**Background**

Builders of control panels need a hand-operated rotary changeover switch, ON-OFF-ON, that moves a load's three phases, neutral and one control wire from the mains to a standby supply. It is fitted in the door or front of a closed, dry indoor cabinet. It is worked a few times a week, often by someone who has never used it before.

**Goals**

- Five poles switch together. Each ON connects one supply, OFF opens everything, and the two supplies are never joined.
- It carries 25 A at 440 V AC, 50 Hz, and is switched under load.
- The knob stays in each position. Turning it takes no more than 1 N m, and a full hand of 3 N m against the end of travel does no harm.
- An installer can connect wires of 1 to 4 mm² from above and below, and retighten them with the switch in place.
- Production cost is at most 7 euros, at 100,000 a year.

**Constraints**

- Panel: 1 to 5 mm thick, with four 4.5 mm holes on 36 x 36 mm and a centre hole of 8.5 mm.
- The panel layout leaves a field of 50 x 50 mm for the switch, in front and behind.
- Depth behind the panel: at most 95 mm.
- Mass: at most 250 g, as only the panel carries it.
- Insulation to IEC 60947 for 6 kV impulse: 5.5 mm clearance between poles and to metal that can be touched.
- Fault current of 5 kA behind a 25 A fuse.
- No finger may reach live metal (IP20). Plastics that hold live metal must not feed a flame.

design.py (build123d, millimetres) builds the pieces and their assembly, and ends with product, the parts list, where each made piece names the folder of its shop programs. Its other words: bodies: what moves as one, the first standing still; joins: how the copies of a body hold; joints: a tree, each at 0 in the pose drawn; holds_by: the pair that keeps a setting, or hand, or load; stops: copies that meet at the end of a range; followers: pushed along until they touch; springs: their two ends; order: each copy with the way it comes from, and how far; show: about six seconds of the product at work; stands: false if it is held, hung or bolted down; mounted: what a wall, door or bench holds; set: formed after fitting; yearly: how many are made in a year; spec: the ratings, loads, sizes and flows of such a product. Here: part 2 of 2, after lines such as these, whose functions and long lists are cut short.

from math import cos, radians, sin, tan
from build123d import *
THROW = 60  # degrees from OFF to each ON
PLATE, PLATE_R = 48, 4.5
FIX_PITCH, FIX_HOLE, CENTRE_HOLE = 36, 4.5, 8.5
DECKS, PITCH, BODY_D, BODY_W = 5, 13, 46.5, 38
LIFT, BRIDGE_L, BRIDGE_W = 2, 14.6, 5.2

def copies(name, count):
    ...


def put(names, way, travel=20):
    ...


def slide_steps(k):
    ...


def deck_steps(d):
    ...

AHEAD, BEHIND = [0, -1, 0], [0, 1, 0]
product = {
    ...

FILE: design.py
    "order": [
        {"put": ["Detent housing-1"]}, put(["Star wheel-1"], AHEAD), *[step for k in (1, 2) for step in (slide_steps(k), put([f"@slide {k}"], AHEAD))],
        put(copies("Detent roller", 2), AHEAD), put(["Stop washer-1"], AHEAD), put(["Shaft-1"], AHEAD),
        {"group": "flange", "steps": [{"put": ["Mounting plate-1"]}, put(copies("Panel insert", 4), BEHIND, 8)]}, put(["@flange"], AHEAD, 35),
        *[step for d in range(1, DECKS + 1) for step in deck_steps(d)],
        put(["Rear cover-1"], BEHIND), put(copies("Tie bar", 2), BEHIND, 75), put(copies("Tie screw", 2), AHEAD, 30),
        put(["Frame-1"], AHEAD, 30), put(copies("Panel screw", 4), AHEAD),
        put(["Legend plate-1"], AHEAD), put(["Window-1"], AHEAD),
        put(["Knob-1"], AHEAD), put(["Pointer-1"], [0, 0, 1], 8),
        put(["Knob spacer-1"], AHEAD), put(["Lock washer-1"], AHEAD), put(["Knob screw-1"], AHEAD, 25),
    ],
    "show": [{"move": {"knob": angle}, "seconds": 1.5} for angle in (THROW, 0, -THROW, 0)],
    "stands": False,
    "mounted": ["Mounting plate-1"],
    "spec": {
        # The fault current holds only behind the installation's 25 A fuse; the installer links each pole's two outputs
        "volts": 440, "amps": 25, "hz": 50, "ka": 5, "watts_lost": 5, "ip": 20, "grams": 200, "size": [PLATE, None, PLATE],
        "mates": [["Mounting plate-1", f"holes {FIX_PITCH}"], ["Terminal-1", "screw terminal 4 mm2"]],
        "work": [{"drive": "knob", "by": "hand", "out": "contact 1", "travel": LIFT, "newtons": 4}],
        "loads": [{"joint": "knob", "newton_metres": 3}],  # a full hand against the stop; switching takes 0.5 to 0.8
    },
}
